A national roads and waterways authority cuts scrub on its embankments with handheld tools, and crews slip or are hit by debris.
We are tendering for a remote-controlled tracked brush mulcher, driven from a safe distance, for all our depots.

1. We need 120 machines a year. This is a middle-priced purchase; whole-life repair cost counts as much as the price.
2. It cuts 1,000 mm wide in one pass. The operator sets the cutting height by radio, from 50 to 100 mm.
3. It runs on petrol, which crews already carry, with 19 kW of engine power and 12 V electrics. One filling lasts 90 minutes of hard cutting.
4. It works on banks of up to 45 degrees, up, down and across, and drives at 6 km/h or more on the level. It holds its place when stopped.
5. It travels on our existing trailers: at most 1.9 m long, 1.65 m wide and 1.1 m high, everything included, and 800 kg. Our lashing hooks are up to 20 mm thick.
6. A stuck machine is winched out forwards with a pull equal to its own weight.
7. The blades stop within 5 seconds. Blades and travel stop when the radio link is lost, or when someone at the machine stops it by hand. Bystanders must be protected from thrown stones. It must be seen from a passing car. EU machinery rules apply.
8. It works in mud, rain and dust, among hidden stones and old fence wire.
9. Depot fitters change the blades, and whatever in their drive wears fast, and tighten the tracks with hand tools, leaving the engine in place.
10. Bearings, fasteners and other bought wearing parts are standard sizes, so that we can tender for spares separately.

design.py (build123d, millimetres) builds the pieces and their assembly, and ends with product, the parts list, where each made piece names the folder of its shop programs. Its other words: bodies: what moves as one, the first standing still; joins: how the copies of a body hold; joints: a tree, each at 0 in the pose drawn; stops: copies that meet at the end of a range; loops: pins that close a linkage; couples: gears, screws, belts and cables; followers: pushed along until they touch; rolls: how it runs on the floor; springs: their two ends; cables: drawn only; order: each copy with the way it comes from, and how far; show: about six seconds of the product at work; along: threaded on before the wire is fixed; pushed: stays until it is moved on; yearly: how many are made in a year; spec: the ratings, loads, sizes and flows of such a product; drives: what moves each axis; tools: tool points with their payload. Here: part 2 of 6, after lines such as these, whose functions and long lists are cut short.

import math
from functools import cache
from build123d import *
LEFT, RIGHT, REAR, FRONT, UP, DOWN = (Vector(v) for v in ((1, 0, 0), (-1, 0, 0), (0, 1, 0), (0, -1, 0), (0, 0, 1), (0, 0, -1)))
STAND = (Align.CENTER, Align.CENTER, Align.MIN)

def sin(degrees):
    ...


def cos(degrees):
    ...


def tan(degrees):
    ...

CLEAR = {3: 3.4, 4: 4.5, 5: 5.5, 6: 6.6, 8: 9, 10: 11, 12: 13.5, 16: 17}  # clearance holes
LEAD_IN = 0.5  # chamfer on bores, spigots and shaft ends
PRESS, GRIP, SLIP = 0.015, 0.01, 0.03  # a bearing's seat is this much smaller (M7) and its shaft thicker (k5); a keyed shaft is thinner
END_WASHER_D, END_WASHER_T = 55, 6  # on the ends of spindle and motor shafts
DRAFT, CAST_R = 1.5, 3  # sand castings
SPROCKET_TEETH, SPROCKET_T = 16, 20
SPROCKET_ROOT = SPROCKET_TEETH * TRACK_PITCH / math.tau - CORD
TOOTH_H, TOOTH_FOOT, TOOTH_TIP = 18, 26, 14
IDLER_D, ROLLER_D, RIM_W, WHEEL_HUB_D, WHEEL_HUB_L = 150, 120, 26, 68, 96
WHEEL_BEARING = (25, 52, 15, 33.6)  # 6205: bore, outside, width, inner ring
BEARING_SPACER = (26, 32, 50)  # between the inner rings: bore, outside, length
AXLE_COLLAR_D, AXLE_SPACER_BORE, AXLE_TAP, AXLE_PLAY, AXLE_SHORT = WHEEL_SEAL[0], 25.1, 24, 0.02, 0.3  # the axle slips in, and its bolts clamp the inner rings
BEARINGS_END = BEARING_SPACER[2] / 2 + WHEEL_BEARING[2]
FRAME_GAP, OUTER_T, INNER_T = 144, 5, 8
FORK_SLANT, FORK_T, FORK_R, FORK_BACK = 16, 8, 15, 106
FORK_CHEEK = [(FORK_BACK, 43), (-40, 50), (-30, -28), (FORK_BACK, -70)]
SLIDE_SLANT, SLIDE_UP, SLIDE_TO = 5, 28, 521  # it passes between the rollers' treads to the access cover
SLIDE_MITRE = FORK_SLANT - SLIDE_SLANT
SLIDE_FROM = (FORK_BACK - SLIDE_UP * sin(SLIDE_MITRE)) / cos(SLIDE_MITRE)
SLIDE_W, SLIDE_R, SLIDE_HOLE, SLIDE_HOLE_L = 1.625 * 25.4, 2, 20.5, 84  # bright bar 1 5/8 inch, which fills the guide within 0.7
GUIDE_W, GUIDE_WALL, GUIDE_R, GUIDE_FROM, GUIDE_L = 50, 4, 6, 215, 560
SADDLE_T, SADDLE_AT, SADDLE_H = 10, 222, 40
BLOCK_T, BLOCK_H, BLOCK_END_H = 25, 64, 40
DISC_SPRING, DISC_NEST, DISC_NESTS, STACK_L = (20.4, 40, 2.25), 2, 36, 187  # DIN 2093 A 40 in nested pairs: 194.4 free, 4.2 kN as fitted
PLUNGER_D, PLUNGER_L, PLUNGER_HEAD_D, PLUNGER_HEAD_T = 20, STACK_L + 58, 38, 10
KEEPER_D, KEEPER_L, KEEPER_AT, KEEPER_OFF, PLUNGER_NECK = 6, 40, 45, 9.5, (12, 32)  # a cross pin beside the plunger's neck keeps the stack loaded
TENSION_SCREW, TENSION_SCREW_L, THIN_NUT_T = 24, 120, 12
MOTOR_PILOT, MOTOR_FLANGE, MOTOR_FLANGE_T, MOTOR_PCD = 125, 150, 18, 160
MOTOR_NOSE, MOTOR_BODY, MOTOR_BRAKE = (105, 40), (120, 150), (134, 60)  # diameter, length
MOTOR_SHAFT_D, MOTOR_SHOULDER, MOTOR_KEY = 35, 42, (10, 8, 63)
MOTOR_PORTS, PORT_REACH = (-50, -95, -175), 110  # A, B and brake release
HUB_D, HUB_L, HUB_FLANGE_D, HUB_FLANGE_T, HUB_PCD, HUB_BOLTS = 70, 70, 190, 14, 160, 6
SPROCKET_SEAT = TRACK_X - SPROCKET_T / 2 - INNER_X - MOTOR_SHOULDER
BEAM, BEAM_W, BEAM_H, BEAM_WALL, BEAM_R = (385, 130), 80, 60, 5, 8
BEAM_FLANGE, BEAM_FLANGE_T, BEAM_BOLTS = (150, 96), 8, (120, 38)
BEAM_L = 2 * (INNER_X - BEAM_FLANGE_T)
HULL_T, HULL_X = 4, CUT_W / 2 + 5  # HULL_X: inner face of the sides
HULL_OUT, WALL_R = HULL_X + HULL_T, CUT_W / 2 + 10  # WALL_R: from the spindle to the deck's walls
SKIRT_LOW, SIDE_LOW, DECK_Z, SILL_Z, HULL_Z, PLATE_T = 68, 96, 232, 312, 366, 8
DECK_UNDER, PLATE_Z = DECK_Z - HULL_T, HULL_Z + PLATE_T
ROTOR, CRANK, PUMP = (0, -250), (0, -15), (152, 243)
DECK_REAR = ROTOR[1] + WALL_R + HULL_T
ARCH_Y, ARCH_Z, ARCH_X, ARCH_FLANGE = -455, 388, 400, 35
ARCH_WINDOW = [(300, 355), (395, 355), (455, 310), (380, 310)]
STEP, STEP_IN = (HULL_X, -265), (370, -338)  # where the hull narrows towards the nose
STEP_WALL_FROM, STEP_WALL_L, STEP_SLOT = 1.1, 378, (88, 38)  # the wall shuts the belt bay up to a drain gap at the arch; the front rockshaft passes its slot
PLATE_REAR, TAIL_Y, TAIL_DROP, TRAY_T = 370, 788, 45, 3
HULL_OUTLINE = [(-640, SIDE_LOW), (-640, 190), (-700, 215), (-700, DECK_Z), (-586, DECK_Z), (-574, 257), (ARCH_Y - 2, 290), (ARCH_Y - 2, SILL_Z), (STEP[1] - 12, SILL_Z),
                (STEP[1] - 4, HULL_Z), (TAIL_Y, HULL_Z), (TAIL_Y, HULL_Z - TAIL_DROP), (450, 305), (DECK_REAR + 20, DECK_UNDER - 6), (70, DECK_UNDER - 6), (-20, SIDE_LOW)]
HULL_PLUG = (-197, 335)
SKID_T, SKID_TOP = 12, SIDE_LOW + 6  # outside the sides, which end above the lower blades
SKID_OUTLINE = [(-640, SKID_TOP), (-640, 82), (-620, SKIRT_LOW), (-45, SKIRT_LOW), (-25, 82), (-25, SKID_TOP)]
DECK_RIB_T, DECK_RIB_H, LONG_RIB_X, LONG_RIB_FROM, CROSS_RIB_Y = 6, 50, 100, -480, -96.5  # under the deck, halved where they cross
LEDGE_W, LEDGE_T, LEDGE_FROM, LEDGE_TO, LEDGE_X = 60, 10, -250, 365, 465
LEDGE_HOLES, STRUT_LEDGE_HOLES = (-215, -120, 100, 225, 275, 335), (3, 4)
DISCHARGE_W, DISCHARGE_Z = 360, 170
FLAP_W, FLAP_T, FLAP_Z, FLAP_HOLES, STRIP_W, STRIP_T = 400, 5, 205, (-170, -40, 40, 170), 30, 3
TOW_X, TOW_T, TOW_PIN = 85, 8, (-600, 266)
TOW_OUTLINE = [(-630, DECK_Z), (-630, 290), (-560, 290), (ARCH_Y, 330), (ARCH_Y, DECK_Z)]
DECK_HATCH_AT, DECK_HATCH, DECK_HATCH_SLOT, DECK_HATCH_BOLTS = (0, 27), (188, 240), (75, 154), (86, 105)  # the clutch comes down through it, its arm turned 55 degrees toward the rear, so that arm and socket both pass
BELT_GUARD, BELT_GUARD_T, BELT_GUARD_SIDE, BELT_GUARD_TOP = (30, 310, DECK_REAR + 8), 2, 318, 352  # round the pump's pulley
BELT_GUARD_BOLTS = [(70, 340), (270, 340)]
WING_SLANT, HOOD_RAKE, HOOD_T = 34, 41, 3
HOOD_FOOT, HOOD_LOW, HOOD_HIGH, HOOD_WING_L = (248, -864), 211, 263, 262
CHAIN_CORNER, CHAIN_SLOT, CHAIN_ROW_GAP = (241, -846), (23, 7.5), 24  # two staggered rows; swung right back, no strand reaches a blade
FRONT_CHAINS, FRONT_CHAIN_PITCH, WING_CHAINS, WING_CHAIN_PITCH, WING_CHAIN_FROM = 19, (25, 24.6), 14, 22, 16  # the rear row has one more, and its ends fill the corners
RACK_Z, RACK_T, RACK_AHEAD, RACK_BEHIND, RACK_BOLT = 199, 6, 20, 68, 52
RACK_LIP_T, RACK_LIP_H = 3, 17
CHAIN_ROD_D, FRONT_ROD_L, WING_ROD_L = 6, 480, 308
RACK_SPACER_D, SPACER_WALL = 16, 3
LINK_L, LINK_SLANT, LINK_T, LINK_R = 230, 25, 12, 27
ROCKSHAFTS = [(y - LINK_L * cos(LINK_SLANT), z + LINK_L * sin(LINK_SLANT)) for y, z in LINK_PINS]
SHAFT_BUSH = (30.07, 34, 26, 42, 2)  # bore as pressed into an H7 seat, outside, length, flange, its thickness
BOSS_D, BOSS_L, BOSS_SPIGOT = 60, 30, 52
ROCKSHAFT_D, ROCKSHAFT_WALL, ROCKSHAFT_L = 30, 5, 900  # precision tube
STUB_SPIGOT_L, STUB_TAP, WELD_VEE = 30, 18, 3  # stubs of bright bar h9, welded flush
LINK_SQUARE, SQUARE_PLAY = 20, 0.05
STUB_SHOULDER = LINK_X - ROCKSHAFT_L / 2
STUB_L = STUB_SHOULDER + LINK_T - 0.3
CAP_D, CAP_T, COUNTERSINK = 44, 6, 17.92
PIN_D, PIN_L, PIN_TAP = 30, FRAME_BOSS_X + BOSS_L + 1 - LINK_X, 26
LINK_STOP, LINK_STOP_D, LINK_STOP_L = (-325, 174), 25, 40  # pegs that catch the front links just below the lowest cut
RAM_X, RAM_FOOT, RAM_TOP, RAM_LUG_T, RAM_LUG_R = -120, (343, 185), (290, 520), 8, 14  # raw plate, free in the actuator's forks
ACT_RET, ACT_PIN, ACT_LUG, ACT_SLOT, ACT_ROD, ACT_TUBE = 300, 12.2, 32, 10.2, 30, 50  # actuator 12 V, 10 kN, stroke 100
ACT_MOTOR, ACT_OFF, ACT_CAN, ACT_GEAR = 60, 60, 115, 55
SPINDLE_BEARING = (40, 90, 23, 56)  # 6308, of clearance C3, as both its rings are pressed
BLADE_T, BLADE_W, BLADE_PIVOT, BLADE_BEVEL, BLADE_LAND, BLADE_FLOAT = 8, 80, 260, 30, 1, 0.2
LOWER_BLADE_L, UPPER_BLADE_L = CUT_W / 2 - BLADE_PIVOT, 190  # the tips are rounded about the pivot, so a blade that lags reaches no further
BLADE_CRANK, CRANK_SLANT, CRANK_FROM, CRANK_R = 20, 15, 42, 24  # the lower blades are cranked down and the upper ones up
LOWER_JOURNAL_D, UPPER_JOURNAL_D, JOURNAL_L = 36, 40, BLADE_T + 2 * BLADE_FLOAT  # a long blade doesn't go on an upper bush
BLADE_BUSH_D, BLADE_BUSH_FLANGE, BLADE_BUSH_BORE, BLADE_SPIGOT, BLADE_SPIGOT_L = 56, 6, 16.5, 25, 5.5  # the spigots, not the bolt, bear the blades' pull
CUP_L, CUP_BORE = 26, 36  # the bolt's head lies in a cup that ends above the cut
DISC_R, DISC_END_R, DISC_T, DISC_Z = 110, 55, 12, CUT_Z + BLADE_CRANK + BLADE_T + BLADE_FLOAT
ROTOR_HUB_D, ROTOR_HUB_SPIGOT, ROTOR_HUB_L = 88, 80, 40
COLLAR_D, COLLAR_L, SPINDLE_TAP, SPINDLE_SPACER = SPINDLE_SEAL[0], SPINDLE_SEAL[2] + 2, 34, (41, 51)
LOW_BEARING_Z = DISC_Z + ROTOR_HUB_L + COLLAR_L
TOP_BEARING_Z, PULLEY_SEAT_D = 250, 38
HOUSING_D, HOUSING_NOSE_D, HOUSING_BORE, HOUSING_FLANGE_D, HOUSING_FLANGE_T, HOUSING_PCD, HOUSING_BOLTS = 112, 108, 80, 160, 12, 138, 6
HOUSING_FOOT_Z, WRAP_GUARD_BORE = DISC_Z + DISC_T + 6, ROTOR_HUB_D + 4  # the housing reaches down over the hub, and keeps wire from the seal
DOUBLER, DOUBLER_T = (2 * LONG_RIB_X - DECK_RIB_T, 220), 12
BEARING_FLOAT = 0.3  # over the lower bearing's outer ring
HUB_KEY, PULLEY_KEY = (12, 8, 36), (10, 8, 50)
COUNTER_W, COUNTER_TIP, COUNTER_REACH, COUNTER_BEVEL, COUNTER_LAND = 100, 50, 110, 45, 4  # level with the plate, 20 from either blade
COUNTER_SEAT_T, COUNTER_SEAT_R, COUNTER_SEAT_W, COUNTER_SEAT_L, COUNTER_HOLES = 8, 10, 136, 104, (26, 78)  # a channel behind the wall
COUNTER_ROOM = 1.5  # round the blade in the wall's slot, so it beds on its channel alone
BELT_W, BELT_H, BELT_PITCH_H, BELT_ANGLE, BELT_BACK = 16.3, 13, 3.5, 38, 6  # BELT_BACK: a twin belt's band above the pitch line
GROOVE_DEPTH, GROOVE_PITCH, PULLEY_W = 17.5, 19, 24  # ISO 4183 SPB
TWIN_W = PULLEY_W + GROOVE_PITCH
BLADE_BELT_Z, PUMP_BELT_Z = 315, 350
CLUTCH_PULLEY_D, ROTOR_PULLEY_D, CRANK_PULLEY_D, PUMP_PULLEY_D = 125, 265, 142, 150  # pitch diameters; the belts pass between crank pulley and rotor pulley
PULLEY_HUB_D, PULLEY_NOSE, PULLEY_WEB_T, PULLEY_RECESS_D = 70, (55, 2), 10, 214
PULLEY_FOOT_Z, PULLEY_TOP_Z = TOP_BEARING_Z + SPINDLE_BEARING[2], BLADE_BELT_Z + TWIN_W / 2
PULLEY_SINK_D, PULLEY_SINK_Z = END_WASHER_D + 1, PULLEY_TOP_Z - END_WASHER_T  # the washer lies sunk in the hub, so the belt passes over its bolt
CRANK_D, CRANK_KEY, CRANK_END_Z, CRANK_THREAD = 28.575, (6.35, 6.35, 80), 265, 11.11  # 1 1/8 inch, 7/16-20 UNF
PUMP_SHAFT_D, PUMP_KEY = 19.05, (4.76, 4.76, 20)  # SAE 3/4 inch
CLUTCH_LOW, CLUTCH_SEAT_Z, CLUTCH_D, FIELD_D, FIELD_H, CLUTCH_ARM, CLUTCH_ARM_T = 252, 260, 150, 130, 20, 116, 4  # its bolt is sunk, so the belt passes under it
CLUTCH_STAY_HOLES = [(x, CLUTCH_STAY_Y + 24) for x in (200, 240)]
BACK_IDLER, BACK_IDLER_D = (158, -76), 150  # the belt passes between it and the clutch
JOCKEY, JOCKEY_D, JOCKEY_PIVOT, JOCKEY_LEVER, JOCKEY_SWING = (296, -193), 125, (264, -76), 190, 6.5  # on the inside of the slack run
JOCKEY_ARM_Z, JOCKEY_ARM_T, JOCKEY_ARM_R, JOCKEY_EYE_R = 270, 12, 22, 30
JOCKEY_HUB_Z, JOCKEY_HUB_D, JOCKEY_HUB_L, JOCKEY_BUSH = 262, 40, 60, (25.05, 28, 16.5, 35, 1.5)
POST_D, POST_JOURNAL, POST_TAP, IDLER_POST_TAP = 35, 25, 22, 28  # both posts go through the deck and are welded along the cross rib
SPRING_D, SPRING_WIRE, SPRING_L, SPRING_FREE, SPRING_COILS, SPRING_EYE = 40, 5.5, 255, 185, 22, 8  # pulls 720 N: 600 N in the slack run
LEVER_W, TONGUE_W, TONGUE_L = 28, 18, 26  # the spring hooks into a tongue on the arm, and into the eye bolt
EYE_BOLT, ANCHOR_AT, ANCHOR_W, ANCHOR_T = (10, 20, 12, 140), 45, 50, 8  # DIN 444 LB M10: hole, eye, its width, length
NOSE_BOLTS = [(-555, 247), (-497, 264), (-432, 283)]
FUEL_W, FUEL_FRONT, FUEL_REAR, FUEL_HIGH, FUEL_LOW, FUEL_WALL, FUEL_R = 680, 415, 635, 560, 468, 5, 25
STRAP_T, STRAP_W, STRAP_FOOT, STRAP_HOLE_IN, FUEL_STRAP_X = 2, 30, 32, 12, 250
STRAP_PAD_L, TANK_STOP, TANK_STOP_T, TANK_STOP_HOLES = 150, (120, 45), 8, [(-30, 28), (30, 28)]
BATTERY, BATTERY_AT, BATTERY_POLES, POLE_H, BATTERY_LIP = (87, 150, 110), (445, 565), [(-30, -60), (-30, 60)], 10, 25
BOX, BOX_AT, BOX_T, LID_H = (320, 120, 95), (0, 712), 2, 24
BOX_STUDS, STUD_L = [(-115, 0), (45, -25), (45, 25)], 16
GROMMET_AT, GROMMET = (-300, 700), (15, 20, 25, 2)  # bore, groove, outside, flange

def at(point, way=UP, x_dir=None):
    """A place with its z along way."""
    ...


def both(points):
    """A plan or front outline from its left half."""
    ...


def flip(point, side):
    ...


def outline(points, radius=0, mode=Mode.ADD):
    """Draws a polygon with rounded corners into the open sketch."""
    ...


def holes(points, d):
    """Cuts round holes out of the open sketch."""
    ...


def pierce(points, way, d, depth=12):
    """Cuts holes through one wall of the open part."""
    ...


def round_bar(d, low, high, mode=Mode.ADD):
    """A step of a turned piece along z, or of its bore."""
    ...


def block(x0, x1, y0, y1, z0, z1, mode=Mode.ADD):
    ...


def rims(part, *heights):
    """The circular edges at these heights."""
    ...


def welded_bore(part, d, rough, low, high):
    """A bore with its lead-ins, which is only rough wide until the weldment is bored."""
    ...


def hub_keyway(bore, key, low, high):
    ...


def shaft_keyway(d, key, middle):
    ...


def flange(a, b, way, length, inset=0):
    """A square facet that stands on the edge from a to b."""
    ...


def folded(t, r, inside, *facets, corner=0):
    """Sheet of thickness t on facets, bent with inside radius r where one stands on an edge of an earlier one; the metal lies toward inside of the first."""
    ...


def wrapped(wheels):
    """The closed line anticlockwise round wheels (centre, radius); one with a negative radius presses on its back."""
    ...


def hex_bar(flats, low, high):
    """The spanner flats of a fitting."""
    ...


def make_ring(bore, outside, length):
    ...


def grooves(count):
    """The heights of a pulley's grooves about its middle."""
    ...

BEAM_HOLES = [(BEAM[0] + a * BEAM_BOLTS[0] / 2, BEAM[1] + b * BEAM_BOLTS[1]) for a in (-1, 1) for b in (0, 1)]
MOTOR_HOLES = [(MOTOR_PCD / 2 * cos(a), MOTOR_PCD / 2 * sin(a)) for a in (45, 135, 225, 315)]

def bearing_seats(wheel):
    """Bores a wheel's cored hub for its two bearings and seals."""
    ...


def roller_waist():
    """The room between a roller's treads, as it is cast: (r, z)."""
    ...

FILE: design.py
@cache
def make_roller():
    with BuildPart() as roller:
        round_bar(ROLLER_D, -WHEEL_HUB_L / 2, WHEEL_HUB_L / 2)
        with BuildSketch(Plane.XZ):
            outline(roller_waist(), CAST_R)
        revolve(axis=Axis.Z, mode=Mode.SUBTRACT)
        bearing_seats(roller)
    return roller.part


@cache
def make_idler():
    with BuildPart() as idler:
        round_bar(IDLER_D, -RIM_W / 2, RIM_W / 2)
        round_bar(WHEEL_HUB_D, -WHEEL_HUB_L / 2, WHEEL_HUB_L / 2)
        bearing_seats(idler)
    return idler.part


@cache
def make_axle():
    low, high = -FRAME_GAP / 2, FRAME_GAP / 2 - AXLE_SHORT
    with BuildPart() as axle:
        round_bar(WHEEL_BEARING[0] - AXLE_PLAY, low, high)
        round_bar(AXLE_COLLAR_D, low, -BEARINGS_END)
        chamfer([*rims(axle, low, high), max(rims(axle, -BEARINGS_END), key=lambda e: e.radius)], 1)
        round_bar(12, high - AXLE_TAP, high, Mode.SUBTRACT)
        round_bar(12, low, low + AXLE_TAP, Mode.SUBTRACT)
    return axle.part


@cache
def make_axle_spacer():
    length = FRAME_GAP / 2 - BEARINGS_END
    with BuildPart() as spacer:
        round_bar(AXLE_COLLAR_D, 0, length)
        chamfer(rims(spacer, 0, length), 1)
        round_bar(AXLE_SPACER_BORE, 0, length, Mode.SUBTRACT)
    return spacer.part


def make_bearing_spacer():
    return make_ring(*BEARING_SPACER)


@cache
def make_fork():
    x, (top, *_, low) = FRAME_GAP / 2 + FORK_T, FORK_CHEEK
    with BuildPart() as fork:
        add(folded(FORK_T, FORK_R, DOWN, both([(x, top[1], FORK_BACK), (x, low[1], FORK_BACK)]), *([(side * x, v, s) for s, v in FORK_CHEEK] for side in (1, -1)), corner=8))
        pierce([(0, 0, 0)], LEFT, CLEAR[12], 2 * x)
    return fork.part


@cache
def make_slide():
    with BuildPart() as slide:
        with BuildSketch():
            RectangleRounded(SLIDE_W, SLIDE_W, SLIDE_R)
        extrude(amount=SLIDE_TO)
        split(bisect_by=Plane(origin=UP * SLIDE_FROM, z_dir=(0, sin(SLIDE_MITRE), cos(SLIDE_MITRE))))
        round_bar(SLIDE_HOLE, SLIDE_TO - SLIDE_HOLE_L, SLIDE_TO, Mode.SUBTRACT)
        pierce([(0, KEEPER_OFF, SLIDE_TO - KEEPER_AT)], LEFT, KEEPER_D, SLIDE_W)
    return slide.part


def box_section(w, h, wall, r, length):
    with BuildPart() as tube:
        with BuildSketch():
            RectangleRounded(w, h, r)
            RectangleRounded(w - 2 * wall, h - 2 * wall, r - wall, mode=Mode.SUBTRACT)
        extrude(amount=length)
    return tube.part


@cache
def make_guide():
    return box_section(GUIDE_W, GUIDE_W, GUIDE_WALL, GUIDE_R, GUIDE_L)


@cache
def make_saddle():
    with BuildPart() as saddle:
        with BuildSketch():
            outline(both([(FRAME_GAP / 2, 0), (FRAME_GAP / 2, SADDLE_H)]))
            RectangleRounded(GUIDE_W + 0.4, GUIDE_W, GUIDE_R, mode=Mode.SUBTRACT)
        extrude(amount=SADDLE_T)
    return saddle.part


@cache
def make_screw_block():
    with BuildPart() as part:
        with BuildSketch():
            outline(both([(BLOCK_H / 2, -BLOCK_H / 2), (FRAME_GAP / 2, -BLOCK_END_H / 2), (FRAME_GAP / 2, BLOCK_END_H / 2), (BLOCK_H / 2, BLOCK_H / 2)]))
            holes([(0, 0)], TENSION_SCREW)
        extrude(amount=BLOCK_T)
    return part.part


@cache
def make_spring_stack():
    bore, outside, t = *DISC_SPRING[:2], DISC_NEST * DISC_SPRING[2]
    step = STACK_L / DISC_NESTS
    inner, outer = [], []
    for k in range(0, DISC_NESTS, 2):  # two nests, rim to rim
        z = k * step
        outer += [(outside / 2, z + step - t), (outside / 2, z + step + t), (bore / 2 + 1, z + 2 * step)]
        inner += [(bore / 2, z + t), (outside / 2 - 1, z + step), (bore / 2, z + 2 * step - t)]
    with BuildPart() as stack:  # when a stone runs round the idler it gives 17 at 13 kN, and 25 until it is flat; drawn rigid
        with BuildSketch(Plane.XZ):
            outline([(bore / 2, 0), (bore / 2 + 1, 0), *outer, (bore / 2, STACK_L), *inner[::-1]])
        revolve(axis=Axis.Z)
    return stack.part


NECK_Z = -STACK_L - KEEPER_AT - KEEPER_D / 2


@cache
def make_plunger(neck=PLUNGER_NECK[0]):
    with BuildPart() as plunger:
        round_bar(PLUNGER_HEAD_D, 0, PLUNGER_HEAD_T)
        round_bar(PLUNGER_D, -PLUNGER_L, 0)
        chamfer(rims(plunger, -PLUNGER_L, PLUNGER_HEAD_T), 1)
        round_bar(PLUNGER_D, NECK_Z, NECK_Z + PLUNGER_NECK[1], Mode.SUBTRACT)
        round_bar(neck, NECK_Z, NECK_Z + PLUNGER_NECK[1])
    return plunger.part


@cache
def make_keeper():
    with BuildPart() as pin:
        round_bar(KEEPER_D, 0, KEEPER_L)
        chamfer(rims(pin, 0, KEEPER_L), 0.6)
    return pin.part


MOTOR_KEY_Z = MOTOR_SHOULDER + HUB_L / 2


def motor_shaft_core(play, mode):
    round_bar(45 + play, -20 - play, MOTOR_SHOULDER, mode)
    round_bar(60 + play, -20 - play, -5 + play, mode)


@cache
def make_wheel_motor():
    with BuildPart() as motor:  # orbital wheel motor, pilot 125, four bolts on 160
        with BuildSketch():
            RectangleRounded(MOTOR_FLANGE, MOTOR_FLANGE, 18)
            holes(MOTOR_HOLES, CLEAR[12])
        extrude(amount=-MOTOR_FLANGE_T)
        round_bar(MOTOR_PILOT, 0, INNER_T)
        round_bar(MOTOR_NOSE[0], 0, MOTOR_NOSE[1])
        round_bar(MOTOR_BODY[0], -MOTOR_BODY[1], 0)
        round_bar(MOTOR_BRAKE[0], -MOTOR_BODY[1] - MOTOR_BRAKE[1], -MOTOR_BODY[1])
        chamfer(rims(motor, MOTOR_NOSE[1], -MOTOR_BODY[1] - MOTOR_BRAKE[1]), 4)
        with Locations(*(at((0, 0, z), LEFT) for z in MOTOR_PORTS)):
            add(hex_bar(27, 50, PORT_REACH - 15))
            round_bar(20, 50, PORT_REACH)
        motor_shaft_core(0.1, Mode.SUBTRACT)
    return motor.part


@cache
def make_motor_shaft():
    end = MOTOR_SHOULDER + HUB_L - 0.5
    with BuildPart() as shaft:
        motor_shaft_core(0, Mode.ADD)
        round_bar(MOTOR_SHAFT_D, 0, end)
        chamfer(rims(shaft, end), 1)
        round_bar(16, end - 36, end, Mode.SUBTRACT)
        shaft_keyway(MOTOR_SHAFT_D, MOTOR_KEY, MOTOR_KEY_Z)
    return shaft.part


HUB_HOLES = [(HUB_PCD / 2 * cos(360 * k / HUB_BOLTS), HUB_PCD / 2 * sin(360 * k / HUB_BOLTS)) for k in range(HUB_BOLTS)]


@cache
def make_end_washer():
    with BuildPart() as washer:
        with BuildSketch():
            Circle(END_WASHER_D / 2)
            holes([(0, 0)], CLEAR[16])
        extrude(amount=END_WASHER_T)
    return washer.part


@cache
def make_sprocket_hub():
    with BuildPart() as hub:
        round_bar(HUB_D, 0, HUB_L)
        round_bar(HUB_FLANGE_D, SPROCKET_SEAT - HUB_FLANGE_T, SPROCKET_SEAT)
        round_bar(MOTOR_SHAFT_D + 0.02, 0, HUB_L, Mode.SUBTRACT)
        chamfer(rims(hub, 0, HUB_L), LEAD_IN)
        hub_keyway(MOTOR_SHAFT_D, MOTOR_KEY, 0, HUB_L)
        pierce([(*p, SPROCKET_SEAT) for p in HUB_HOLES], UP, 12, 2 * HUB_FLANGE_T)
    return hub.part


@cache
def make_sprocket():
    foot, tip = SPROCKET_ROOT - 2, SPROCKET_ROOT + TOOTH_H
    with BuildPart() as sprocket:
        with BuildSketch():
            Circle(SPROCKET_ROOT)
            with PolarLocations(0, SPROCKET_TEETH):
                outline([(foot - 10, -TOOTH_FOOT / 2), (foot, -TOOTH_FOOT / 2), (tip, -TOOTH_TIP / 2), (tip, TOOTH_TIP / 2), (foot, TOOTH_FOOT / 2), (foot - 10, TOOTH_FOOT / 2)], 3)
            holes([(0, 0)], HUB_D + 0.4)
            holes(HUB_HOLES, CLEAR[12])
        extrude(amount=SPROCKET_T)
    return sprocket.part


def make_cross_beam():
    return box_section(BEAM_W, BEAM_H, BEAM_WALL, BEAM_R, BEAM_L)


@cache
def make_beam_flange():
    with BuildPart() as plate:
        with BuildSketch(Plane.YZ):
            with Locations((BEAM[0], BEAM[1] + (BEAM_FLANGE[1] - BEAM_H) / 2 - 10)):
                RectangleRounded(*BEAM_FLANGE, 10)
            holes(BEAM_HOLES, CLEAR[12])
            holes([BEAM], 10)  # vent
        extrude(amount=BEAM_FLANGE_T / 2, both=True)
    return plate.part


def make_ram_lug():
    (y, z), front, top = RAM_FOOT, BEAM[0] - BEAM_W / 2, BEAM[1] + BEAM_H / 2
    with BuildPart() as lug:
        with BuildSketch(Plane.YZ):
            outline([(y - RAM_LUG_R, z), (y + RAM_LUG_R, z), (front + 60, top + 5), (front + 60, top), (front, top), (front, top - BEAM_H + BEAM_R), (y - 6, top - BEAM_H + BEAM_R), (y - RAM_LUG_R, top)])
            with Locations(RAM_FOOT):
                Circle(RAM_LUG_R)
            holes([RAM_FOOT], ACT_PIN)
        extrude(amount=RAM_LUG_T / 2, both=True)
    return lug.part


# ---------------------------------------------------------------- lift
def make_rockshaft():
    with BuildPart() as tube:
        round_bar(ROCKSHAFT_D, -ROCKSHAFT_L / 2, ROCKSHAFT_L / 2)
        round_bar(ROCKSHAFT_D - 2 * ROCKSHAFT_WALL, -ROCKSHAFT_L / 2, ROCKSHAFT_L / 2, Mode.SUBTRACT)
    return tube.part


def turned_stub():
    with BuildPart() as stub:
        round_bar(ROCKSHAFT_D, 0, STUB_L)
        chamfer(rims(stub, 0, STUB_L), WELD_VEE)
        round_bar(ROCKSHAFT_D - 2 * ROCKSHAFT_WALL - 0.1, -STUB_SPIGOT_L, 0)
        chamfer(rims(stub, -STUB_SPIGOT_L), 1)
        round_bar(8, STUB_L - STUB_TAP, STUB_L, Mode.SUBTRACT)
    return stub.part


@cache
def make_rockshaft_stub():
    with BuildPart() as stub:
        add(turned_stub())
        with BuildSketch(Plane.XY.offset(STUB_SHOULDER)):
            Circle(ROCKSHAFT_D)
            Rectangle(LINK_SQUARE - SQUARE_PLAY, LINK_SQUARE - SQUARE_PLAY, mode=Mode.SUBTRACT)
        extrude(amount=LINK_T, mode=Mode.SUBTRACT)
    return stub.part


@cache
def make_link(square=LINK_SQUARE):
    with BuildPart() as link:
        with BuildSketch():
            with Locations((LINK_L / 2, 0)):
                SlotCenterToCenter(LINK_L, 2 * LINK_R)
            Rectangle(square, square, mode=Mode.SUBTRACT)
            holes([(LINK_L, 0)], PIN_D + 0.3)
        extrude(amount=LINK_T / 2, both=True)
    return link.part


@cache
def make_link_pin():
    with BuildPart() as pin:  # bright bar h9, welded flush on the hull's side
        round_bar(PIN_D, 0, PIN_L)
        chamfer(rims(pin, 0), WELD_VEE)
        chamfer(rims(pin, PIN_L), 1)
        round_bar(16, PIN_L - PIN_TAP, PIN_L, Mode.SUBTRACT)
    return pin.part


@cache
def make_link_cap():
    with BuildPart() as cap:
        round_bar(CAP_D, 0, CAP_T)
        chamfer(rims(cap, CAP_T), 1)
        with Locations((0, 0, CAP_T)):
            CounterSinkHole(CLEAR[8] / 2, COUNTERSINK / 2, counter_sink_angle=90)
    return cap.part


@cache
def make_boss(bore=SHAFT_BUSH[1]):
    with BuildPart() as boss:  # bored to size after welding, in line with its fellow
        round_bar(BOSS_SPIGOT, -HULL_T, 0)
        round_bar(BOSS_D, -BOSS_L, -HULL_T)
        welded_bore(boss, SHAFT_BUSH[1], bore, -BOSS_L, 0)
    return boss.part


@cache
def make_link_stop():
    with BuildPart() as peg:
        round_bar(LINK_STOP_D, 0, LINK_STOP_L)
    return peg.part


def make_actuator_case():
    low, top = ACT_LUG / 2 + 4, ACT_RET - ACT_ROD / 2 - ACT_PIN / 2 - 4
    with BuildPart() as case:
        with BuildSketch(Plane.XY.offset(low)):
            with Locations((-ACT_OFF / 2, 0)):
                SlotCenterToCenter(ACT_OFF, ACT_MOTOR + 6)
        extrude(amount=ACT_GEAR)
        with Locations((-ACT_OFF, 0)):
            round_bar(ACT_MOTOR - 4, low, low + ACT_GEAR + ACT_CAN)
        block(-ACT_LUG / 2, ACT_LUG / 2, -ACT_LUG / 2, ACT_LUG / 2, 0, low)
        with Locations(at((0, 0, 0), LEFT)):
            Cylinder(ACT_LUG / 2, ACT_LUG)
        pierce([(0, 0, 0)], LEFT, ACT_PIN, ACT_LUG)
        block(-ACT_SLOT / 2, ACT_SLOT / 2, -ACT_LUG, ACT_LUG, -ACT_LUG, ACT_LUG / 2, Mode.SUBTRACT)
        round_bar(ACT_TUBE, low, top)
        round_bar(ACT_TUBE + 3, top - 14, top)  # end cap with the wiper
        round_bar(ACT_ROD + 0.3, low + ACT_GEAR - 2, top, Mode.SUBTRACT)
    return case.part


def make_actuator_rod():
    with BuildPart() as rod:
        round_bar(ACT_ROD, ACT_LUG / 2 + 4 + ACT_GEAR, ACT_RET + ACT_ROD / 2)
        chamfer(rims(rod, ACT_RET + ACT_ROD / 2), 2)
        pierce([(0, 0, ACT_RET)], LEFT, ACT_PIN, 2 * ACT_ROD)
        block(-ACT_SLOT / 2, ACT_SLOT / 2, -ACT_ROD, ACT_ROD, ACT_RET - ACT_ROD / 2 - 2, ACT_RET + ACT_ROD, Mode.SUBTRACT)
    return rod.part


# ---------------------------------------------------------------- hull and deck
WING_WAY, WING_OUT = Vector(cos(WING_SLANT), sin(WING_SLANT)), Vector(sin(WING_SLANT), -cos(WING_SLANT))


def mouth(corner, ahead, x=None):
    """The left corner of the deck's three-sided mouth, moved ahead; with x, where its wing reaches so far out."""
    point = Vector(corner[0] + ahead * tan(WING_SLANT / 2), corner[1] - ahead)
    return point if x is None else point + WING_WAY * ((x - point.X) / WING_WAY.X)


@cache
def make_hull_side():
    with BuildPart() as side:
        with BuildSketch(Plane.YZ):
            outline(HULL_OUTLINE, 3)
            holes(ROCKSHAFTS, BOSS_SPIGOT + 0.4)
            holes(NOSE_BOLTS, CLEAR[10])
            holes([HULL_PLUG], 6)
        extrude(amount=HULL_T / 2, both=True)
    return side.part


@cache
def make_skid():
    with BuildPart() as skid:
        with BuildSketch(Plane.YZ):
            outline(SKID_OUTLINE, 3)
        extrude(amount=SKID_T / 2, both=True)
    return skid.part


HOUSING_HOLES = [(HOUSING_PCD / 2 * cos(360 * k / HOUSING_BOLTS), HOUSING_PCD / 2 * sin(360 * k / HOUSING_BOLTS)) for k in range(HOUSING_BOLTS)]
RACK_HOLES = [tuple(p)[:2] for p in both([mouth(CHAIN_CORNER, -RACK_BOLT) + way for way in (RIGHT * 130, WING_WAY * 60, WING_WAY * 275)])]


def make_deck_top():
    ahead = (DECK_UNDER - HOOD_LOW) * tan(HOOD_RAKE) - HOOD_T / cos(HOOD_RAKE)
    with BuildPart() as deck:
        with BuildSketch(Plane.XY.offset(DECK_UNDER)):
            outline(both([mouth(HOOD_FOOT, ahead), mouth(HOOD_FOOT, ahead, HULL_X), (HULL_X, DECK_REAR + 6, 0)]), 6)
            holes([ROTOR], HOUSING_D + 1)
            holes([JOCKEY_PIVOT, BACK_IDLER], POST_D + 0.4)
            holes([(ROTOR[0] + x, ROTOR[1] + y) for x, y in HOUSING_HOLES], CLEAR[10])
            holes(RACK_HOLES + CLUTCH_STAY_HOLES + DECK_HATCH_HOLES, CLEAR[8])
            with Locations((CRANK[0], CRANK[1] + DECK_HATCH_SLOT[0] / 2)):
                SlotCenterToCenter(*DECK_HATCH_SLOT, rotation=90, mode=Mode.SUBTRACT)
        extrude(amount=HULL_T)
    return deck.part


DECK_HATCH_HOLES = both([(DECK_HATCH_BOLTS[0], DECK_HATCH_AT[1] + k * DECK_HATCH_BOLTS[1]) for k in (-1, 0, 1)])


def make_deck_hatch():
    with BuildPart() as hatch:
        with BuildSketch(Plane.XY.offset(DECK_UNDER)):
            with Locations(DECK_HATCH_AT):
                RectangleRounded(*DECK_HATCH, 5)
            holes(DECK_HATCH_HOLES, CLEAR[8])
        extrude(amount=-HULL_T)
    return hatch.part


def make_doubler():
    with BuildPart() as doubler:
        with BuildSketch():
            RectangleRounded(*DOUBLER, 5)
            holes([(0, 0)], HOUSING_D + 0.4)
            holes(HOUSING_HOLES, 10)
        extrude(amount=DOUBLER_T)
    return doubler.part


RIB_LOW_Z = DECK_UNDER - DECK_RIB_H


@cache
def make_long_rib():
    rear = ROTOR[1] + WALL_R
    with BuildPart() as rib:
        with BuildSketch(Plane.YZ):
            outline([(LONG_RIB_FROM, DECK_UNDER), (rear, DECK_UNDER), (rear, RIB_LOW_Z), (LONG_RIB_FROM + 60, RIB_LOW_Z), (LONG_RIB_FROM, DECK_UNDER - DECK_RIB_T)])
            with Locations((CROSS_RIB_Y, RIB_LOW_Z)):
                Rectangle(DECK_RIB_T + 0.4, DECK_RIB_H, mode=Mode.SUBTRACT)
        extrude(amount=DECK_RIB_T / 2, both=True)
    return rib.part


def make_cross_rib():
    with BuildPart() as rib:
        with BuildSketch(Plane.XZ):
            outline(both([(HULL_X, RIB_LOW_Z), (HULL_X, DECK_UNDER)]))
            with Locations(*both([(LONG_RIB_X, DECK_UNDER)])):
                Rectangle(DECK_RIB_T + 0.4, DECK_RIB_H, mode=Mode.SUBTRACT)
        extrude(amount=DECK_RIB_T / 2, both=True)
    return rib.part


COUNTER_WAYS = [Vector(side * sin(45), cos(45)) for side in (1, -1)]
COUNTER_PLACES = [at(Vector(*ROTOR, DISC_Z) + way * WALL_R, UP, way.cross(UP)) for way in COUNTER_WAYS]
COUNTER_BOLTS = [(0, HULL_T + y) for y in COUNTER_HOLES]


def make_deck_wall():
    corner = Vector((WALL_R + HULL_T) * tan(22.5), DECK_REAR, SKIRT_LOW)
    end, high = corner + Vector(1, -1) * (HULL_X - corner.X), UP * (DECK_UNDER - SKIRT_LOW)
    with BuildPart() as wall:
        add(folded(HULL_T, HULL_T, FRONT, both([corner, corner + high]), *([flip(p, side) for p in (corner, end, end + high, corner + high)] for side in (1, -1))))
        with BuildSketch(Plane.XZ.offset(-DECK_REAR)):
            with Locations((0, SKIRT_LOW)):
                RectangleRounded(DISCHARGE_W, 2 * (DISCHARGE_Z - SKIRT_LOW), 12)
            with Locations(*((x, FLAP_Z) for x in FLAP_HOLES)):
                Circle(CLEAR[8] / 2)
        extrude(amount=HULL_T, mode=Mode.SUBTRACT)
        with Locations(*COUNTER_PLACES):
            block(-COUNTER_W / 2 - COUNTER_ROOM, COUNTER_W / 2 + COUNTER_ROOM, -1, HULL_T + 1, -COUNTER_ROOM, DISC_T + COUNTER_ROOM, Mode.SUBTRACT)
    return wall.part


def make_flap():
    with BuildPart() as flap:
        with BuildSketch(Plane.XZ):
            outline(both([(FLAP_W / 2, SKIRT_LOW), (FLAP_W / 2, FLAP_Z + STRIP_W / 2)]), 6)
            holes([(x, FLAP_Z) for x in FLAP_HOLES], CLEAR[8])
        extrude(amount=-FLAP_T)
    return flap.part


def make_flap_strip():
    with BuildPart() as strip:
        with BuildSketch(Plane.XZ):
            RectangleRounded(FLAP_W, STRIP_W, 4)
            holes([(x, 0) for x in FLAP_HOLES], CLEAR[8])
        extrude(amount=-STRIP_T)
    return strip.part


def make_hood():
    def edge(z, along=0):
        return mouth(HOOD_FOOT, (z - HOOD_LOW) * tan(HOOD_RAKE)) + WING_WAY * along + UP * z

    wing = [edge(HOOD_LOW), edge(HOOD_LOW, HOOD_WING_L), edge(DECK_Z, HOOD_WING_L - 30), edge(HOOD_HIGH)]
    with BuildPart() as hood:
        add(folded(HOOD_T, HOOD_T, REAR, both([edge(HOOD_LOW), edge(HOOD_HIGH)]), wing, [flip(p, -1) for p in wing], corner=4))
    return hood.part


FRONT_ROWS = [[(Vector((k - (FRONT_CHAINS - 1 + row) / 2) * FRONT_CHAIN_PITCH[row], CHAIN_CORNER[1] + row * CHAIN_ROW_GAP), FRONT) for k in range(FRONT_CHAINS + row)] for row in (0, 1)]
WING_ROWS = [[(flip(Vector(CHAIN_CORNER) - WING_OUT * (row * CHAIN_ROW_GAP) + WING_WAY * (WING_CHAIN_FROM + (k + row / 2) * WING_CHAIN_PITCH), side), flip(WING_OUT, side)) for k in range(WING_CHAINS)]
             for side in (1, -1) for row in (0, 1)]
CHAIN_PLACES = sum(FRONT_ROWS + WING_ROWS, [])


def make_chain_rack():
    with BuildPart() as rack:
        with BuildSketch(Plane.XY.offset(RACK_Z)):
            outline(both([mouth(CHAIN_CORNER, RACK_AHEAD), mouth(CHAIN_CORNER, RACK_AHEAD, HULL_X - 1), mouth(CHAIN_CORNER, -RACK_BEHIND, HULL_X - 1), mouth(CHAIN_CORNER, -RACK_BEHIND)]), 4)
            with Locations(*(at(point, UP, out) for point, out in CHAIN_PLACES)):
                SlotOverall(*CHAIN_SLOT, mode=Mode.SUBTRACT)
            holes(RACK_HOLES, CLEAR[8])
        extrude(amount=-RACK_T)
    return rack.part


def make_rack_lip():
    corner, end = (mouth(CHAIN_CORNER, RACK_AHEAD, x) + UP * (RACK_Z - RACK_T) for x in (None, HULL_X - 4))
    wing = flange(corner, end, UP, RACK_LIP_H)
    with BuildPart() as lip:
        add(folded(RACK_LIP_T, RACK_LIP_T, FRONT, both([corner, corner + UP * RACK_LIP_H]), wing, [flip(p, -1) for p in wing]))
    return lip.part


@cache
def make_rod(d, length):
    with BuildPart() as rod:
        Cylinder(d / 2, length)
    return rod.part


def make_front_chain_rod():
    return make_rod(CHAIN_ROD_D, FRONT_ROD_L)


def make_wing_chain_rod():
    return make_rod(CHAIN_ROD_D, WING_ROD_L)


def make_rack_spacer():
    return make_ring(RACK_SPACER_D - 2 * SPACER_WALL, RACK_SPACER_D, DECK_UNDER - RACK_Z)


def make_arch():
    top, shoulder = Vector(ARCH_X, ARCH_Y, ARCH_Z), Vector(HULL_X, ARCH_Y, SILL_Z)
    with BuildPart() as arch:
        add(folded(HULL_T, HULL_T, REAR, both([(HULL_X, ARCH_Y, DECK_Z), shoulder, top]), flange(top, flip(top, -1), REAR, ARCH_FLANGE, 7),
                   *(flange(flip(top, side), flip(shoulder, side), REAR, ARCH_FLANGE, 7) for side in (1, -1)), corner=3))
        with BuildSketch(Plane.XZ.offset(-ARCH_Y)):
            for side in (1, -1):
                outline([(side * x, z) for x, z in ARCH_WINDOW], 6)
        extrude(amount=-HULL_T, mode=Mode.SUBTRACT)
    return arch.part


@cache
def make_tow_lug():
    with BuildPart() as lug:
        with BuildSketch(Plane.YZ):
            outline(TOW_OUTLINE, 4)
            holes([TOW_PIN], CLEAR[16])
        extrude(amount=TOW_T / 2, both=True)
    return lug.part


def make_tow_sleeve():
    return make_ring(18, 26, 2 * TOW_X - TOW_T)


STEP_WAY = (Vector(STEP_IN) - Vector(STEP)).normalized()


@cache
def make_step_wall():
    y, z = ROCKSHAFTS[0]
    with BuildPart() as wall:
        with BuildSketch():
            Rectangle(STEP_WALL_L, HULL_Z - DECK_Z, align=Align.MIN)
            with Locations(((y - STEP[1]) / STEP_WAY.Y - STEP_WALL_FROM, z - DECK_Z)):
                SlotOverall(*STEP_SLOT, mode=Mode.SUBTRACT)
        extrude(amount=HULL_T / 2, both=True)
    return wall.part


@cache
def make_ledge():
    with BuildPart() as ledge:
        with BuildSketch():
            outline([(LEDGE_X - HULL_X, LEDGE_FROM), (LEDGE_X - HULL_X + LEDGE_W, LEDGE_FROM + 20), (LEDGE_X - HULL_X + LEDGE_W, LEDGE_TO), (LEDGE_X - HULL_X, LEDGE_TO)])
            holes([(0, y) for y in LEDGE_HOLES], 10)
        extrude(amount=LEDGE_T / 2, both=True)
    return ledge.part


FUEL_STRAP_HOLES = [(x, y) for x in (FUEL_STRAP_X, -FUEL_STRAP_X) for y in (FUEL_FRONT - STRAP_FOOT + STRAP_HOLE_IN, FUEL_REAR + STRAP_FOOT - STRAP_HOLE_IN)]

BATTERY_HOLES = [(BATTERY_AT[0], BATTERY_AT[1] + k * (BATTERY[1] / 2 + STRAP_FOOT - STRAP_HOLE_IN)) for k in (-1, 1)]
BOX_HOLES = [(BOX_AT[0] + x, BOX_AT[1] + y) for x, y in BOX_STUDS]
TRAY_FRONT = PLATE_REAR + 1


def make_tray():
    deck = both([(HULL_X, TRAY_FRONT, HULL_Z), (HULL_X, TAIL_Y, HULL_Z)])
    with BuildPart() as tray:
        add(folded(TRAY_T, TRAY_T, DOWN, deck, flange(*deck[1:3], DOWN, TAIL_DROP), flange(deck[0], deck[3], DOWN, TAIL_DROP)))
        pierce([(*p, HULL_Z) for p in FUEL_STRAP_HOLES + BATTERY_HOLES], UP, CLEAR[8])
        pierce([(*p, HULL_Z) for p in BOX_HOLES], UP, CLEAR[6])
        pierce([(x, TRAY_FRONT, z) for x, z in BELT_GUARD_BOLTS], REAR, CLEAR[8])
        pierce([(*GROMMET_AT, HULL_Z)], UP, GROMMET[1])
    return tray.part


@cache
def make_tank_stop():
    with BuildPart() as stop:
        with BuildSketch(Plane.YZ):
            outline(both([(TANK_STOP[0] / 2, 0), (TANK_STOP[0] / 2 - 10, TANK_STOP[1])]), 3)
            holes(TANK_STOP_HOLES, 6)
        extrude(amount=TANK_STOP_T / 2, both=True)
    return stop.part


def make_belt_guard():
    x0, x1, front = BELT_GUARD
    rear = TRAY_FRONT + TRAY_T + BELT_GUARD_T
    floor = [(x0, front, DECK_UNDER), (x1, front, DECK_UNDER), (x1, rear, DECK_UNDER), (x0, rear, DECK_UNDER)]
    with BuildPart() as guard:
        add(folded(BELT_GUARD_T, BELT_GUARD_T, UP, floor, flange(*floor[2:], UP, BELT_GUARD_TOP - DECK_UNDER, 2 * BELT_GUARD_T),
                   *(flange(a, b, UP, BELT_GUARD_SIDE - DECK_UNDER, 2 * BELT_GUARD_T) for a, b in (floor[1:3], floor[::3]))))
        pierce([(x, rear, z) for x, z in BELT_GUARD_BOLTS], REAR, CLEAR[8])
    return guard.part


@cache
def make_grommet(sizes, panel):
    bore, groove, outside, rim = sizes
    with BuildPart() as grommet:
        round_bar(outside, -panel - rim, rim)
        round_bar(outside, -panel, 0, Mode.SUBTRACT)
        round_bar(groove, -panel, 0)
        round_bar(bore, -panel - rim, rim, Mode.SUBTRACT)
    return grommet.part


# ---------------------------------------------------------------- rotor and belt drive
SPINDLE_TOP_Z = PULLEY_SINK_Z - 0.5
HUB_KEY_Z, PULLEY_KEY_Z = DISC_Z + ROTOR_HUB_L / 2, (PULLEY_FOOT_Z + PULLEY_SINK_Z) / 2


def make_spindle_housing():
    _, seat, width, _ = SPINDLE_BEARING
    top, waist, mouth_z = TOP_BEARING_Z + width, DECK_UNDER - DOUBLER_T - 10, LOW_BEARING_Z - COLLAR_L + 0.5
    with BuildPart() as housing:
        with Locations((0, 0, HOUSING_FOOT_Z)):
            Cone(HOUSING_NOSE_D / 2, HOUSING_D / 2, waist - HOUSING_FOOT_Z, align=STAND)
        round_bar(HOUSING_D, waist, top)
        round_bar(HOUSING_FLANGE_D, DECK_Z, DECK_Z + HOUSING_FLANGE_T)
        round_bar(HOUSING_BORE, HOUSING_FOOT_Z, top, Mode.SUBTRACT)
        round_bar(WRAP_GUARD_BORE, HOUSING_FOOT_Z, mouth_z, Mode.SUBTRACT)
        round_bar(seat - PRESS, mouth_z, LOW_BEARING_Z + width + BEARING_FLOAT, Mode.SUBTRACT)
        round_bar(seat - PRESS, TOP_BEARING_Z, top, Mode.SUBTRACT)
        chamfer(rims(housing, HOUSING_FOOT_Z, top), 1)
        chamfer(min(rims(housing, mouth_z), key=lambda e: e.radius), LEAD_IN)
        pierce([(*p, DECK_Z) for p in HOUSING_HOLES], UP, CLEAR[10], 2 * HOUSING_FLANGE_T)
    return housing.part


def make_spindle():
    foot = DISC_Z + 0.5
    with BuildPart() as spindle:
        round_bar(SPINDLE_BEARING[0] + GRIP, LOW_BEARING_Z, PULLEY_FOOT_Z - 1)
        round_bar(SPINDLE_BEARING[0] - SLIP, foot, LOW_BEARING_Z)
        round_bar(COLLAR_D, LOW_BEARING_Z - COLLAR_L, LOW_BEARING_Z)
        round_bar(PULLEY_SEAT_D - SLIP, foot, SPINDLE_TOP_Z)
        chamfer([*rims(spindle, foot, SPINDLE_TOP_Z), max(rims(spindle, LOW_BEARING_Z - COLLAR_L), key=lambda e: e.radius)], 1)
        round_bar(16, foot, foot + SPINDLE_TAP, Mode.SUBTRACT)
        round_bar(16, SPINDLE_TOP_Z - SPINDLE_TAP, SPINDLE_TOP_Z, Mode.SUBTRACT)
        shaft_keyway(SPINDLE_BEARING[0], HUB_KEY, HUB_KEY_Z)
        shaft_keyway(PULLEY_SEAT_D, PULLEY_KEY, PULLEY_KEY_Z)
    return spindle.part


def make_spindle_spacer():
    return make_ring(*SPINDLE_SPACER, TOP_BEARING_Z - LOW_BEARING_Z - SPINDLE_BEARING[2])


def make_rotor_hub(bore=SPINDLE_BEARING[0]):
    with BuildPart() as hub:  # bored to size after welding, in one set-up with the plate's pivot holes
        round_bar(ROTOR_HUB_SPIGOT, 0, DISC_T)
        round_bar(ROTOR_HUB_D, DISC_T, ROTOR_HUB_L)
        welded_bore(hub, SPINDLE_BEARING[0], bore, 0, ROTOR_HUB_L)
        hub_keyway(SPINDLE_BEARING[0], HUB_KEY, 0, ROTOR_HUB_L)
    return hub.part


def make_forestry_plate():
    ends = [(k * BLADE_PIVOT, 0) for k in (1, -1)]
    with BuildPart() as plate:  # balanced with its hub to G 6.3, by grinding the heavy end
        with BuildSketch():
            add(Face(wrapped([wheel for end in ends for wheel in ((end, DISC_END_R), ((0, 0), DISC_R))])))
            holes([(0, 0)], ROTOR_HUB_SPIGOT + 0.4)
            holes(ends, BLADE_SPIGOT)
        extrude(amount=DISC_T)
    return plate.part


CRANK_TO = CRANK_FROM + BLADE_CRANK / tan(CRANK_SLANT)
EDGE_FROM = round(CRANK_TO) + 8
LOWER_BLADE, UPPER_BLADE = (LOWER_BLADE_L, -BLADE_CRANK, LOWER_JOURNAL_D), (UPPER_BLADE_L, BLADE_CRANK, UPPER_JOURNAL_D)


def blade_blank(length, crank, journal):
    half, line = BLADE_W / 2, [(-BLADE_W, 0), (CRANK_FROM, 0), (CRANK_TO, crank), (length + 1, crank)]
    with BuildPart() as blank:
        add(folded(BLADE_T, CRANK_R, UP, *([(x0, -half, z0), (x1, -half, z1), (x1, half, z1), (x0, half, z0)] for (x0, z0), (x1, z1) in zip(line, line[1:]))))
        with BuildSketch():
            Circle(half)
            Rectangle(length + 1, BLADE_W, align=(Align.MIN, Align.CENTER))
            Circle(length, mode=Mode.INTERSECT)
            holes([(0, 0)], journal + 0.4)
        extrude(amount=2 * BLADE_CRANK, both=True, mode=Mode.INTERSECT)
    return blank.part


def make_blade(length, crank, journal):
    half, run = BLADE_W / 2, (BLADE_T - BLADE_LAND) / tan(BLADE_BEVEL)
    with BuildPart() as blade:  # fitted in pairs that weigh the same within 3 g
        add(blade_blank(length, crank, journal))
        with BuildSketch(Plane.YZ.offset(EDGE_FROM)):
            outline([(-half, crank + BLADE_LAND), (-half, crank + BLADE_T), (run - half, crank + BLADE_T)])
        extrude(amount=length, mode=Mode.SUBTRACT)
    return blade.part


@cache
def make_lower_blade():
    return make_blade(*LOWER_BLADE)


@cache
def make_upper_blade():
    return make_blade(*UPPER_BLADE)


BLADE_BUSH_L = JOURNAL_L + BLADE_BUSH_FLANGE


def blade_pivot(journal, length):
    """A bush that stands by its spigot in the plate."""
    with BuildPart() as bush:
        round_bar(BLADE_SPIGOT - 0.06, -BLADE_SPIGOT_L, 0)
        round_bar(journal, 0, JOURNAL_L)
        round_bar(BLADE_BUSH_D, JOURNAL_L, length)
        round_bar(BLADE_BUSH_BORE, -BLADE_SPIGOT_L, length, Mode.SUBTRACT)
        if length > BLADE_BUSH_L:
            round_bar(CUP_BORE, BLADE_BUSH_L, length, Mode.SUBTRACT)
        chamfer(rims(bush, -BLADE_SPIGOT_L, length), LEAD_IN)
    return bush.part


@cache
def make_blade_bush():
    return blade_pivot(UPPER_JOURNAL_D, BLADE_BUSH_L)


@cache
def make_blade_cup():
    return blade_pivot(LOWER_JOURNAL_D, CUP_L)


COUNTER_EDGE = [Vector(-COUNTER_W / 2, -6), Vector(-COUNTER_TIP / 2, -COUNTER_REACH)]  # the flank that faces the blades


def counter_blank():
    with BuildPart() as blank:
        with BuildSketch():
            outline(both([(-COUNTER_W / 2, HULL_T + COUNTER_SEAT_L), *(tuple(p)[:2] for p in COUNTER_EDGE)]), 3)
            holes(COUNTER_BOLTS, CLEAR[16])
        extrude(amount=DISC_T)
    return blank.part


@cache
def make_counter_blade():
    root, tip = COUNTER_EDGE
    with BuildPart() as blade:
        add(counter_blank())
        with BuildSketch(Plane(origin=root, x_dir=UP.cross(tip - root), z_dir=tip - root)):
            outline([(0, COUNTER_LAND), (0, DISC_T), ((DISC_T - COUNTER_LAND) / tan(COUNTER_BEVEL), DISC_T)])
        extrude(amount=2 * COUNTER_REACH, both=True, mode=Mode.SUBTRACT)
    return blade.part


@cache
def make_counter_seat():
    floor = both([(COUNTER_SEAT_W / 2, HULL_T, DISC_T), (COUNTER_SEAT_W / 2, HULL_T + COUNTER_SEAT_L, DISC_T)])
    with BuildPart() as seat:
        add(folded(COUNTER_SEAT_T, COUNTER_SEAT_R, UP, floor, *(flange(*edge, UP, DECK_UNDER - DISC_Z - DISC_T) for edge in (floor[:2], floor[2:]))))
        pierce([(*p, DISC_T) for p in COUNTER_BOLTS], UP, CLEAR[16], 2 * COUNTER_SEAT_T)
    return seat.part


def groove_angle(pitch_d):
    return 34 if pitch_d <= 190 else BELT_ANGLE


def vee_rim(pitch_d, middle, count=1):
    """Adds a rim with so many grooves."""
    top, half = pitch_d / 2 + BELT_PITCH_H, PULLEY_W / 2 + grooves(count)[-1]
    floor = BELT_W / 2 - GROOVE_DEPTH * tan(groove_angle(pitch_d) / 2)
    round_bar(2 * top, middle - half, middle + half)
    with BuildSketch(Plane.XZ) as groove:
        with Locations(*((top, middle + z) for z in grooves(count))):
            outline([(0, -BELT_W / 2), (0, BELT_W / 2), (-GROOVE_DEPTH, floor), (-GROOVE_DEPTH, -floor)])
    revolve(groove.sketch, axis=Axis.Z, mode=Mode.SUBTRACT)


def pulley_recess():
    """The dished side of the rotor pulley as it is cast: (r, z)."""
    floor, draft = PULLEY_TOP_Z - TWIN_W + PULLEY_WEB_T, TWIN_W * tan(2 * DRAFT)
    return [(PULLEY_HUB_D / 2 + draft, floor), (PULLEY_RECESS_D / 2, floor), (PULLEY_RECESS_D / 2 + draft, floor + TWIN_W), (PULLEY_HUB_D / 2, floor + TWIN_W)]


def make_rotor_pulley():
    nose_d, nose_l = PULLEY_NOSE
    with BuildPart() as pulley:
        vee_rim(ROTOR_PULLEY_D, BLADE_BELT_Z, 2)
        round_bar(PULLEY_HUB_D, PULLEY_FOOT_Z + nose_l, BLADE_BELT_Z)
        fillet(min(rims(pulley, PULLEY_TOP_Z - TWIN_W), key=lambda e: e.radius), CAST_R)
        round_bar(nose_d, PULLEY_FOOT_Z, BLADE_BELT_Z)  # bears on the inner ring alone
        with BuildSketch(Plane.XZ):
            outline(pulley_recess(), CAST_R)
        revolve(axis=Axis.Z, mode=Mode.SUBTRACT)
        round_bar(PULLEY_SEAT_D, PULLEY_FOOT_Z, PULLEY_TOP_Z, Mode.SUBTRACT)
        round_bar(PULLEY_SINK_D, PULLEY_SINK_Z, PULLEY_TOP_Z, Mode.SUBTRACT)
        chamfer(min(rims(pulley, PULLEY_FOOT_Z), key=lambda e: e.radius), LEAD_IN)
        hub_keyway(PULLEY_SEAT_D, PULLEY_KEY, PULLEY_FOOT_Z, PULLEY_TOP_Z)
    return pulley.part


def make_pulley(pitch_d, bore, key):
    half = PULLEY_W / 2
    with BuildPart() as pulley:
        vee_rim(pitch_d, 0)
        round_bar(bore + 0.02, -half, half, Mode.SUBTRACT)
        chamfer(rims(pulley, -half, half), LEAD_IN)
        hub_keyway(bore, key, -half, half)
    return pulley.part


def make_crank_pulley():
    return make_pulley(CRANK_PULLEY_D, CRANK_D, CRANK_KEY)


def make_pump_pulley():
    return make_pulley(PUMP_PULLEY_D, PUMP_SHAFT_D, PUMP_KEY)


SPRING_FROM = Vector(JOCKEY_PIVOT[0] + JOCKEY_LEVER, JOCKEY_PIVOT[1] + TONGUE_L, JOCKEY_ARM_Z + JOCKEY_ARM_T / 2)
SPRING_TO = SPRING_FROM + REAR * SPRING_L
POST_SHOULDER_Z, POST_TOP_Z = JOCKEY_HUB_Z - JOCKEY_BUSH[4], JOCKEY_HUB_Z + JOCKEY_HUB_L + JOCKEY_BUSH[4] + 0.3
SLEEVE_FOOT_Z = JOCKEY_ARM_Z + JOCKEY_ARM_T


def make_post():
    with BuildPart() as post:
        round_bar(POST_D, RIB_LOW_Z, POST_SHOULDER_Z)
        round_bar(POST_JOURNAL, POST_SHOULDER_Z, POST_TOP_Z)
        chamfer(rims(post, POST_TOP_Z), LEAD_IN)
        round_bar(10, POST_TOP_Z - POST_TAP, POST_TOP_Z, Mode.SUBTRACT)
    return post.part


def make_idler_post():
    with BuildPart() as post:
        round_bar(POST_D, RIB_LOW_Z, SLEEVE_FOOT_Z)
        round_bar(12, SLEEVE_FOOT_Z - IDLER_POST_TAP, SLEEVE_FOOT_Z, Mode.SUBTRACT)
    return post.part


def make_jockey_hub(bore=JOCKEY_BUSH[1]):
    with BuildPart() as hub:
        round_bar(JOCKEY_HUB_D, 0, JOCKEY_HUB_L)
        welded_bore(hub, JOCKEY_BUSH[1], bore, 0, JOCKEY_HUB_L)
    return hub.part


def make_jockey_arm():
    reach = Vector(JOCKEY) - Vector(JOCKEY_PIVOT)
    with BuildPart() as arm:
        with BuildSketch():
            SlotCenterPoint(reach / 2, reach, 2 * JOCKEY_ARM_R)
            SlotCenterPoint((JOCKEY_LEVER / 2, 0), (JOCKEY_LEVER, 0), LEVER_W)
            SlotCenterPoint((JOCKEY_LEVER, TONGUE_L / 2), (JOCKEY_LEVER, TONGUE_L), TONGUE_W)
            Circle(JOCKEY_EYE_R)
            holes([(0, 0)], JOCKEY_HUB_D + 0.3)
            holes([reach], 12)
            holes([(JOCKEY_LEVER, TONGUE_L - 0.3)], SPRING_EYE)
        extrude(amount=JOCKEY_ARM_T)
    return arm.part


JOCKEY_SLEEVE = (SLEEVE_FOOT_Z - BLADE_BELT_Z, TWIN_W / 2 + 2.5)


def jockey_core(play, mode):
    round_bar(25 + play, *JOCKEY_SLEEVE, mode)
    round_bar(34 + play, -10 - play, 10 + play, mode)


@cache
def make_jockey_sleeve():
    with BuildPart() as sleeve:
        jockey_core(0, Mode.ADD)
        round_bar(12.2, *JOCKEY_SLEEVE, Mode.SUBTRACT)
    return sleeve.part


def make_jockey_wheel():
    with BuildPart() as wheel:
        vee_rim(JOCKEY_D, 0, 2)
        jockey_core(0.1, Mode.SUBTRACT)
    return wheel.part


def make_back_idler():
    with BuildPart() as wheel:
        round_bar(BACK_IDLER_D, -TWIN_W / 2, TWIN_W / 2)
        jockey_core(0.1, Mode.SUBTRACT)
    return wheel.part


def make_spring_anchor():
    high = SPRING_TO.Z - DECK_Z
    with BuildPart() as anchor:
        with BuildSketch(Plane.XZ):
            outline(both([(ANCHOR_W / 2, 0), (ANCHOR_W / 2 - 8, high + 16)]), 3)
            holes([(0, high)], CLEAR[10])
        extrude(amount=-ANCHOR_T)
    return anchor.part


def make_spring_eye_bolt():
    hole, eye, wide, length = EYE_BOLT
    with BuildPart() as bolt:
        with Locations(at((0, 0, 0), LEFT)):
            Cylinder(eye / 2, wide)
        round_bar(10, -length, 0)
        chamfer(rims(bolt, -length), 0.6)
        pierce([(0, 0, 0)], LEFT, hole, 2 * wide)
    return bolt.part


def make_jockey_spring():
    return make_ring(SPRING_D - 2 * SPRING_WIRE, SPRING_D, SPRING_L)


CLUTCH_TOP = PUMP_BELT_Z - PULLEY_W / 2
CRANK_KEY_Z = CRANK_END_Z + 14 + CRANK_KEY[2] / 2


def clutch_core(play, mode):
    round_bar(45 + play, CLUTCH_LOW, CLUTCH_TOP, mode)
    round_bar(60 + play, CLUTCH_LOW + 6 - play, CLUTCH_LOW + 16 + play, mode)


def make_clutch_rotor():
    with BuildPart() as rotor:
        vee_rim(CLUTCH_PULLEY_D, BLADE_BELT_Z, 2)
        round_bar(CLUTCH_D, CLUTCH_LOW + FIELD_H + 3, BLADE_BELT_Z - TWIN_W / 2 - 3)
        clutch_core(0, Mode.ADD)
        round_bar(CRANK_D + 0.02, CRANK_END_Z - 1, CLUTCH_TOP, Mode.SUBTRACT)
        round_bar(12, CLUTCH_LOW, CLUTCH_TOP, Mode.SUBTRACT)
        round_bar(30, CLUTCH_LOW, CLUTCH_SEAT_Z, Mode.SUBTRACT)
        hub_keyway(CRANK_D, CRANK_KEY, CRANK_END_Z, CLUTCH_TOP)
    return rotor.part
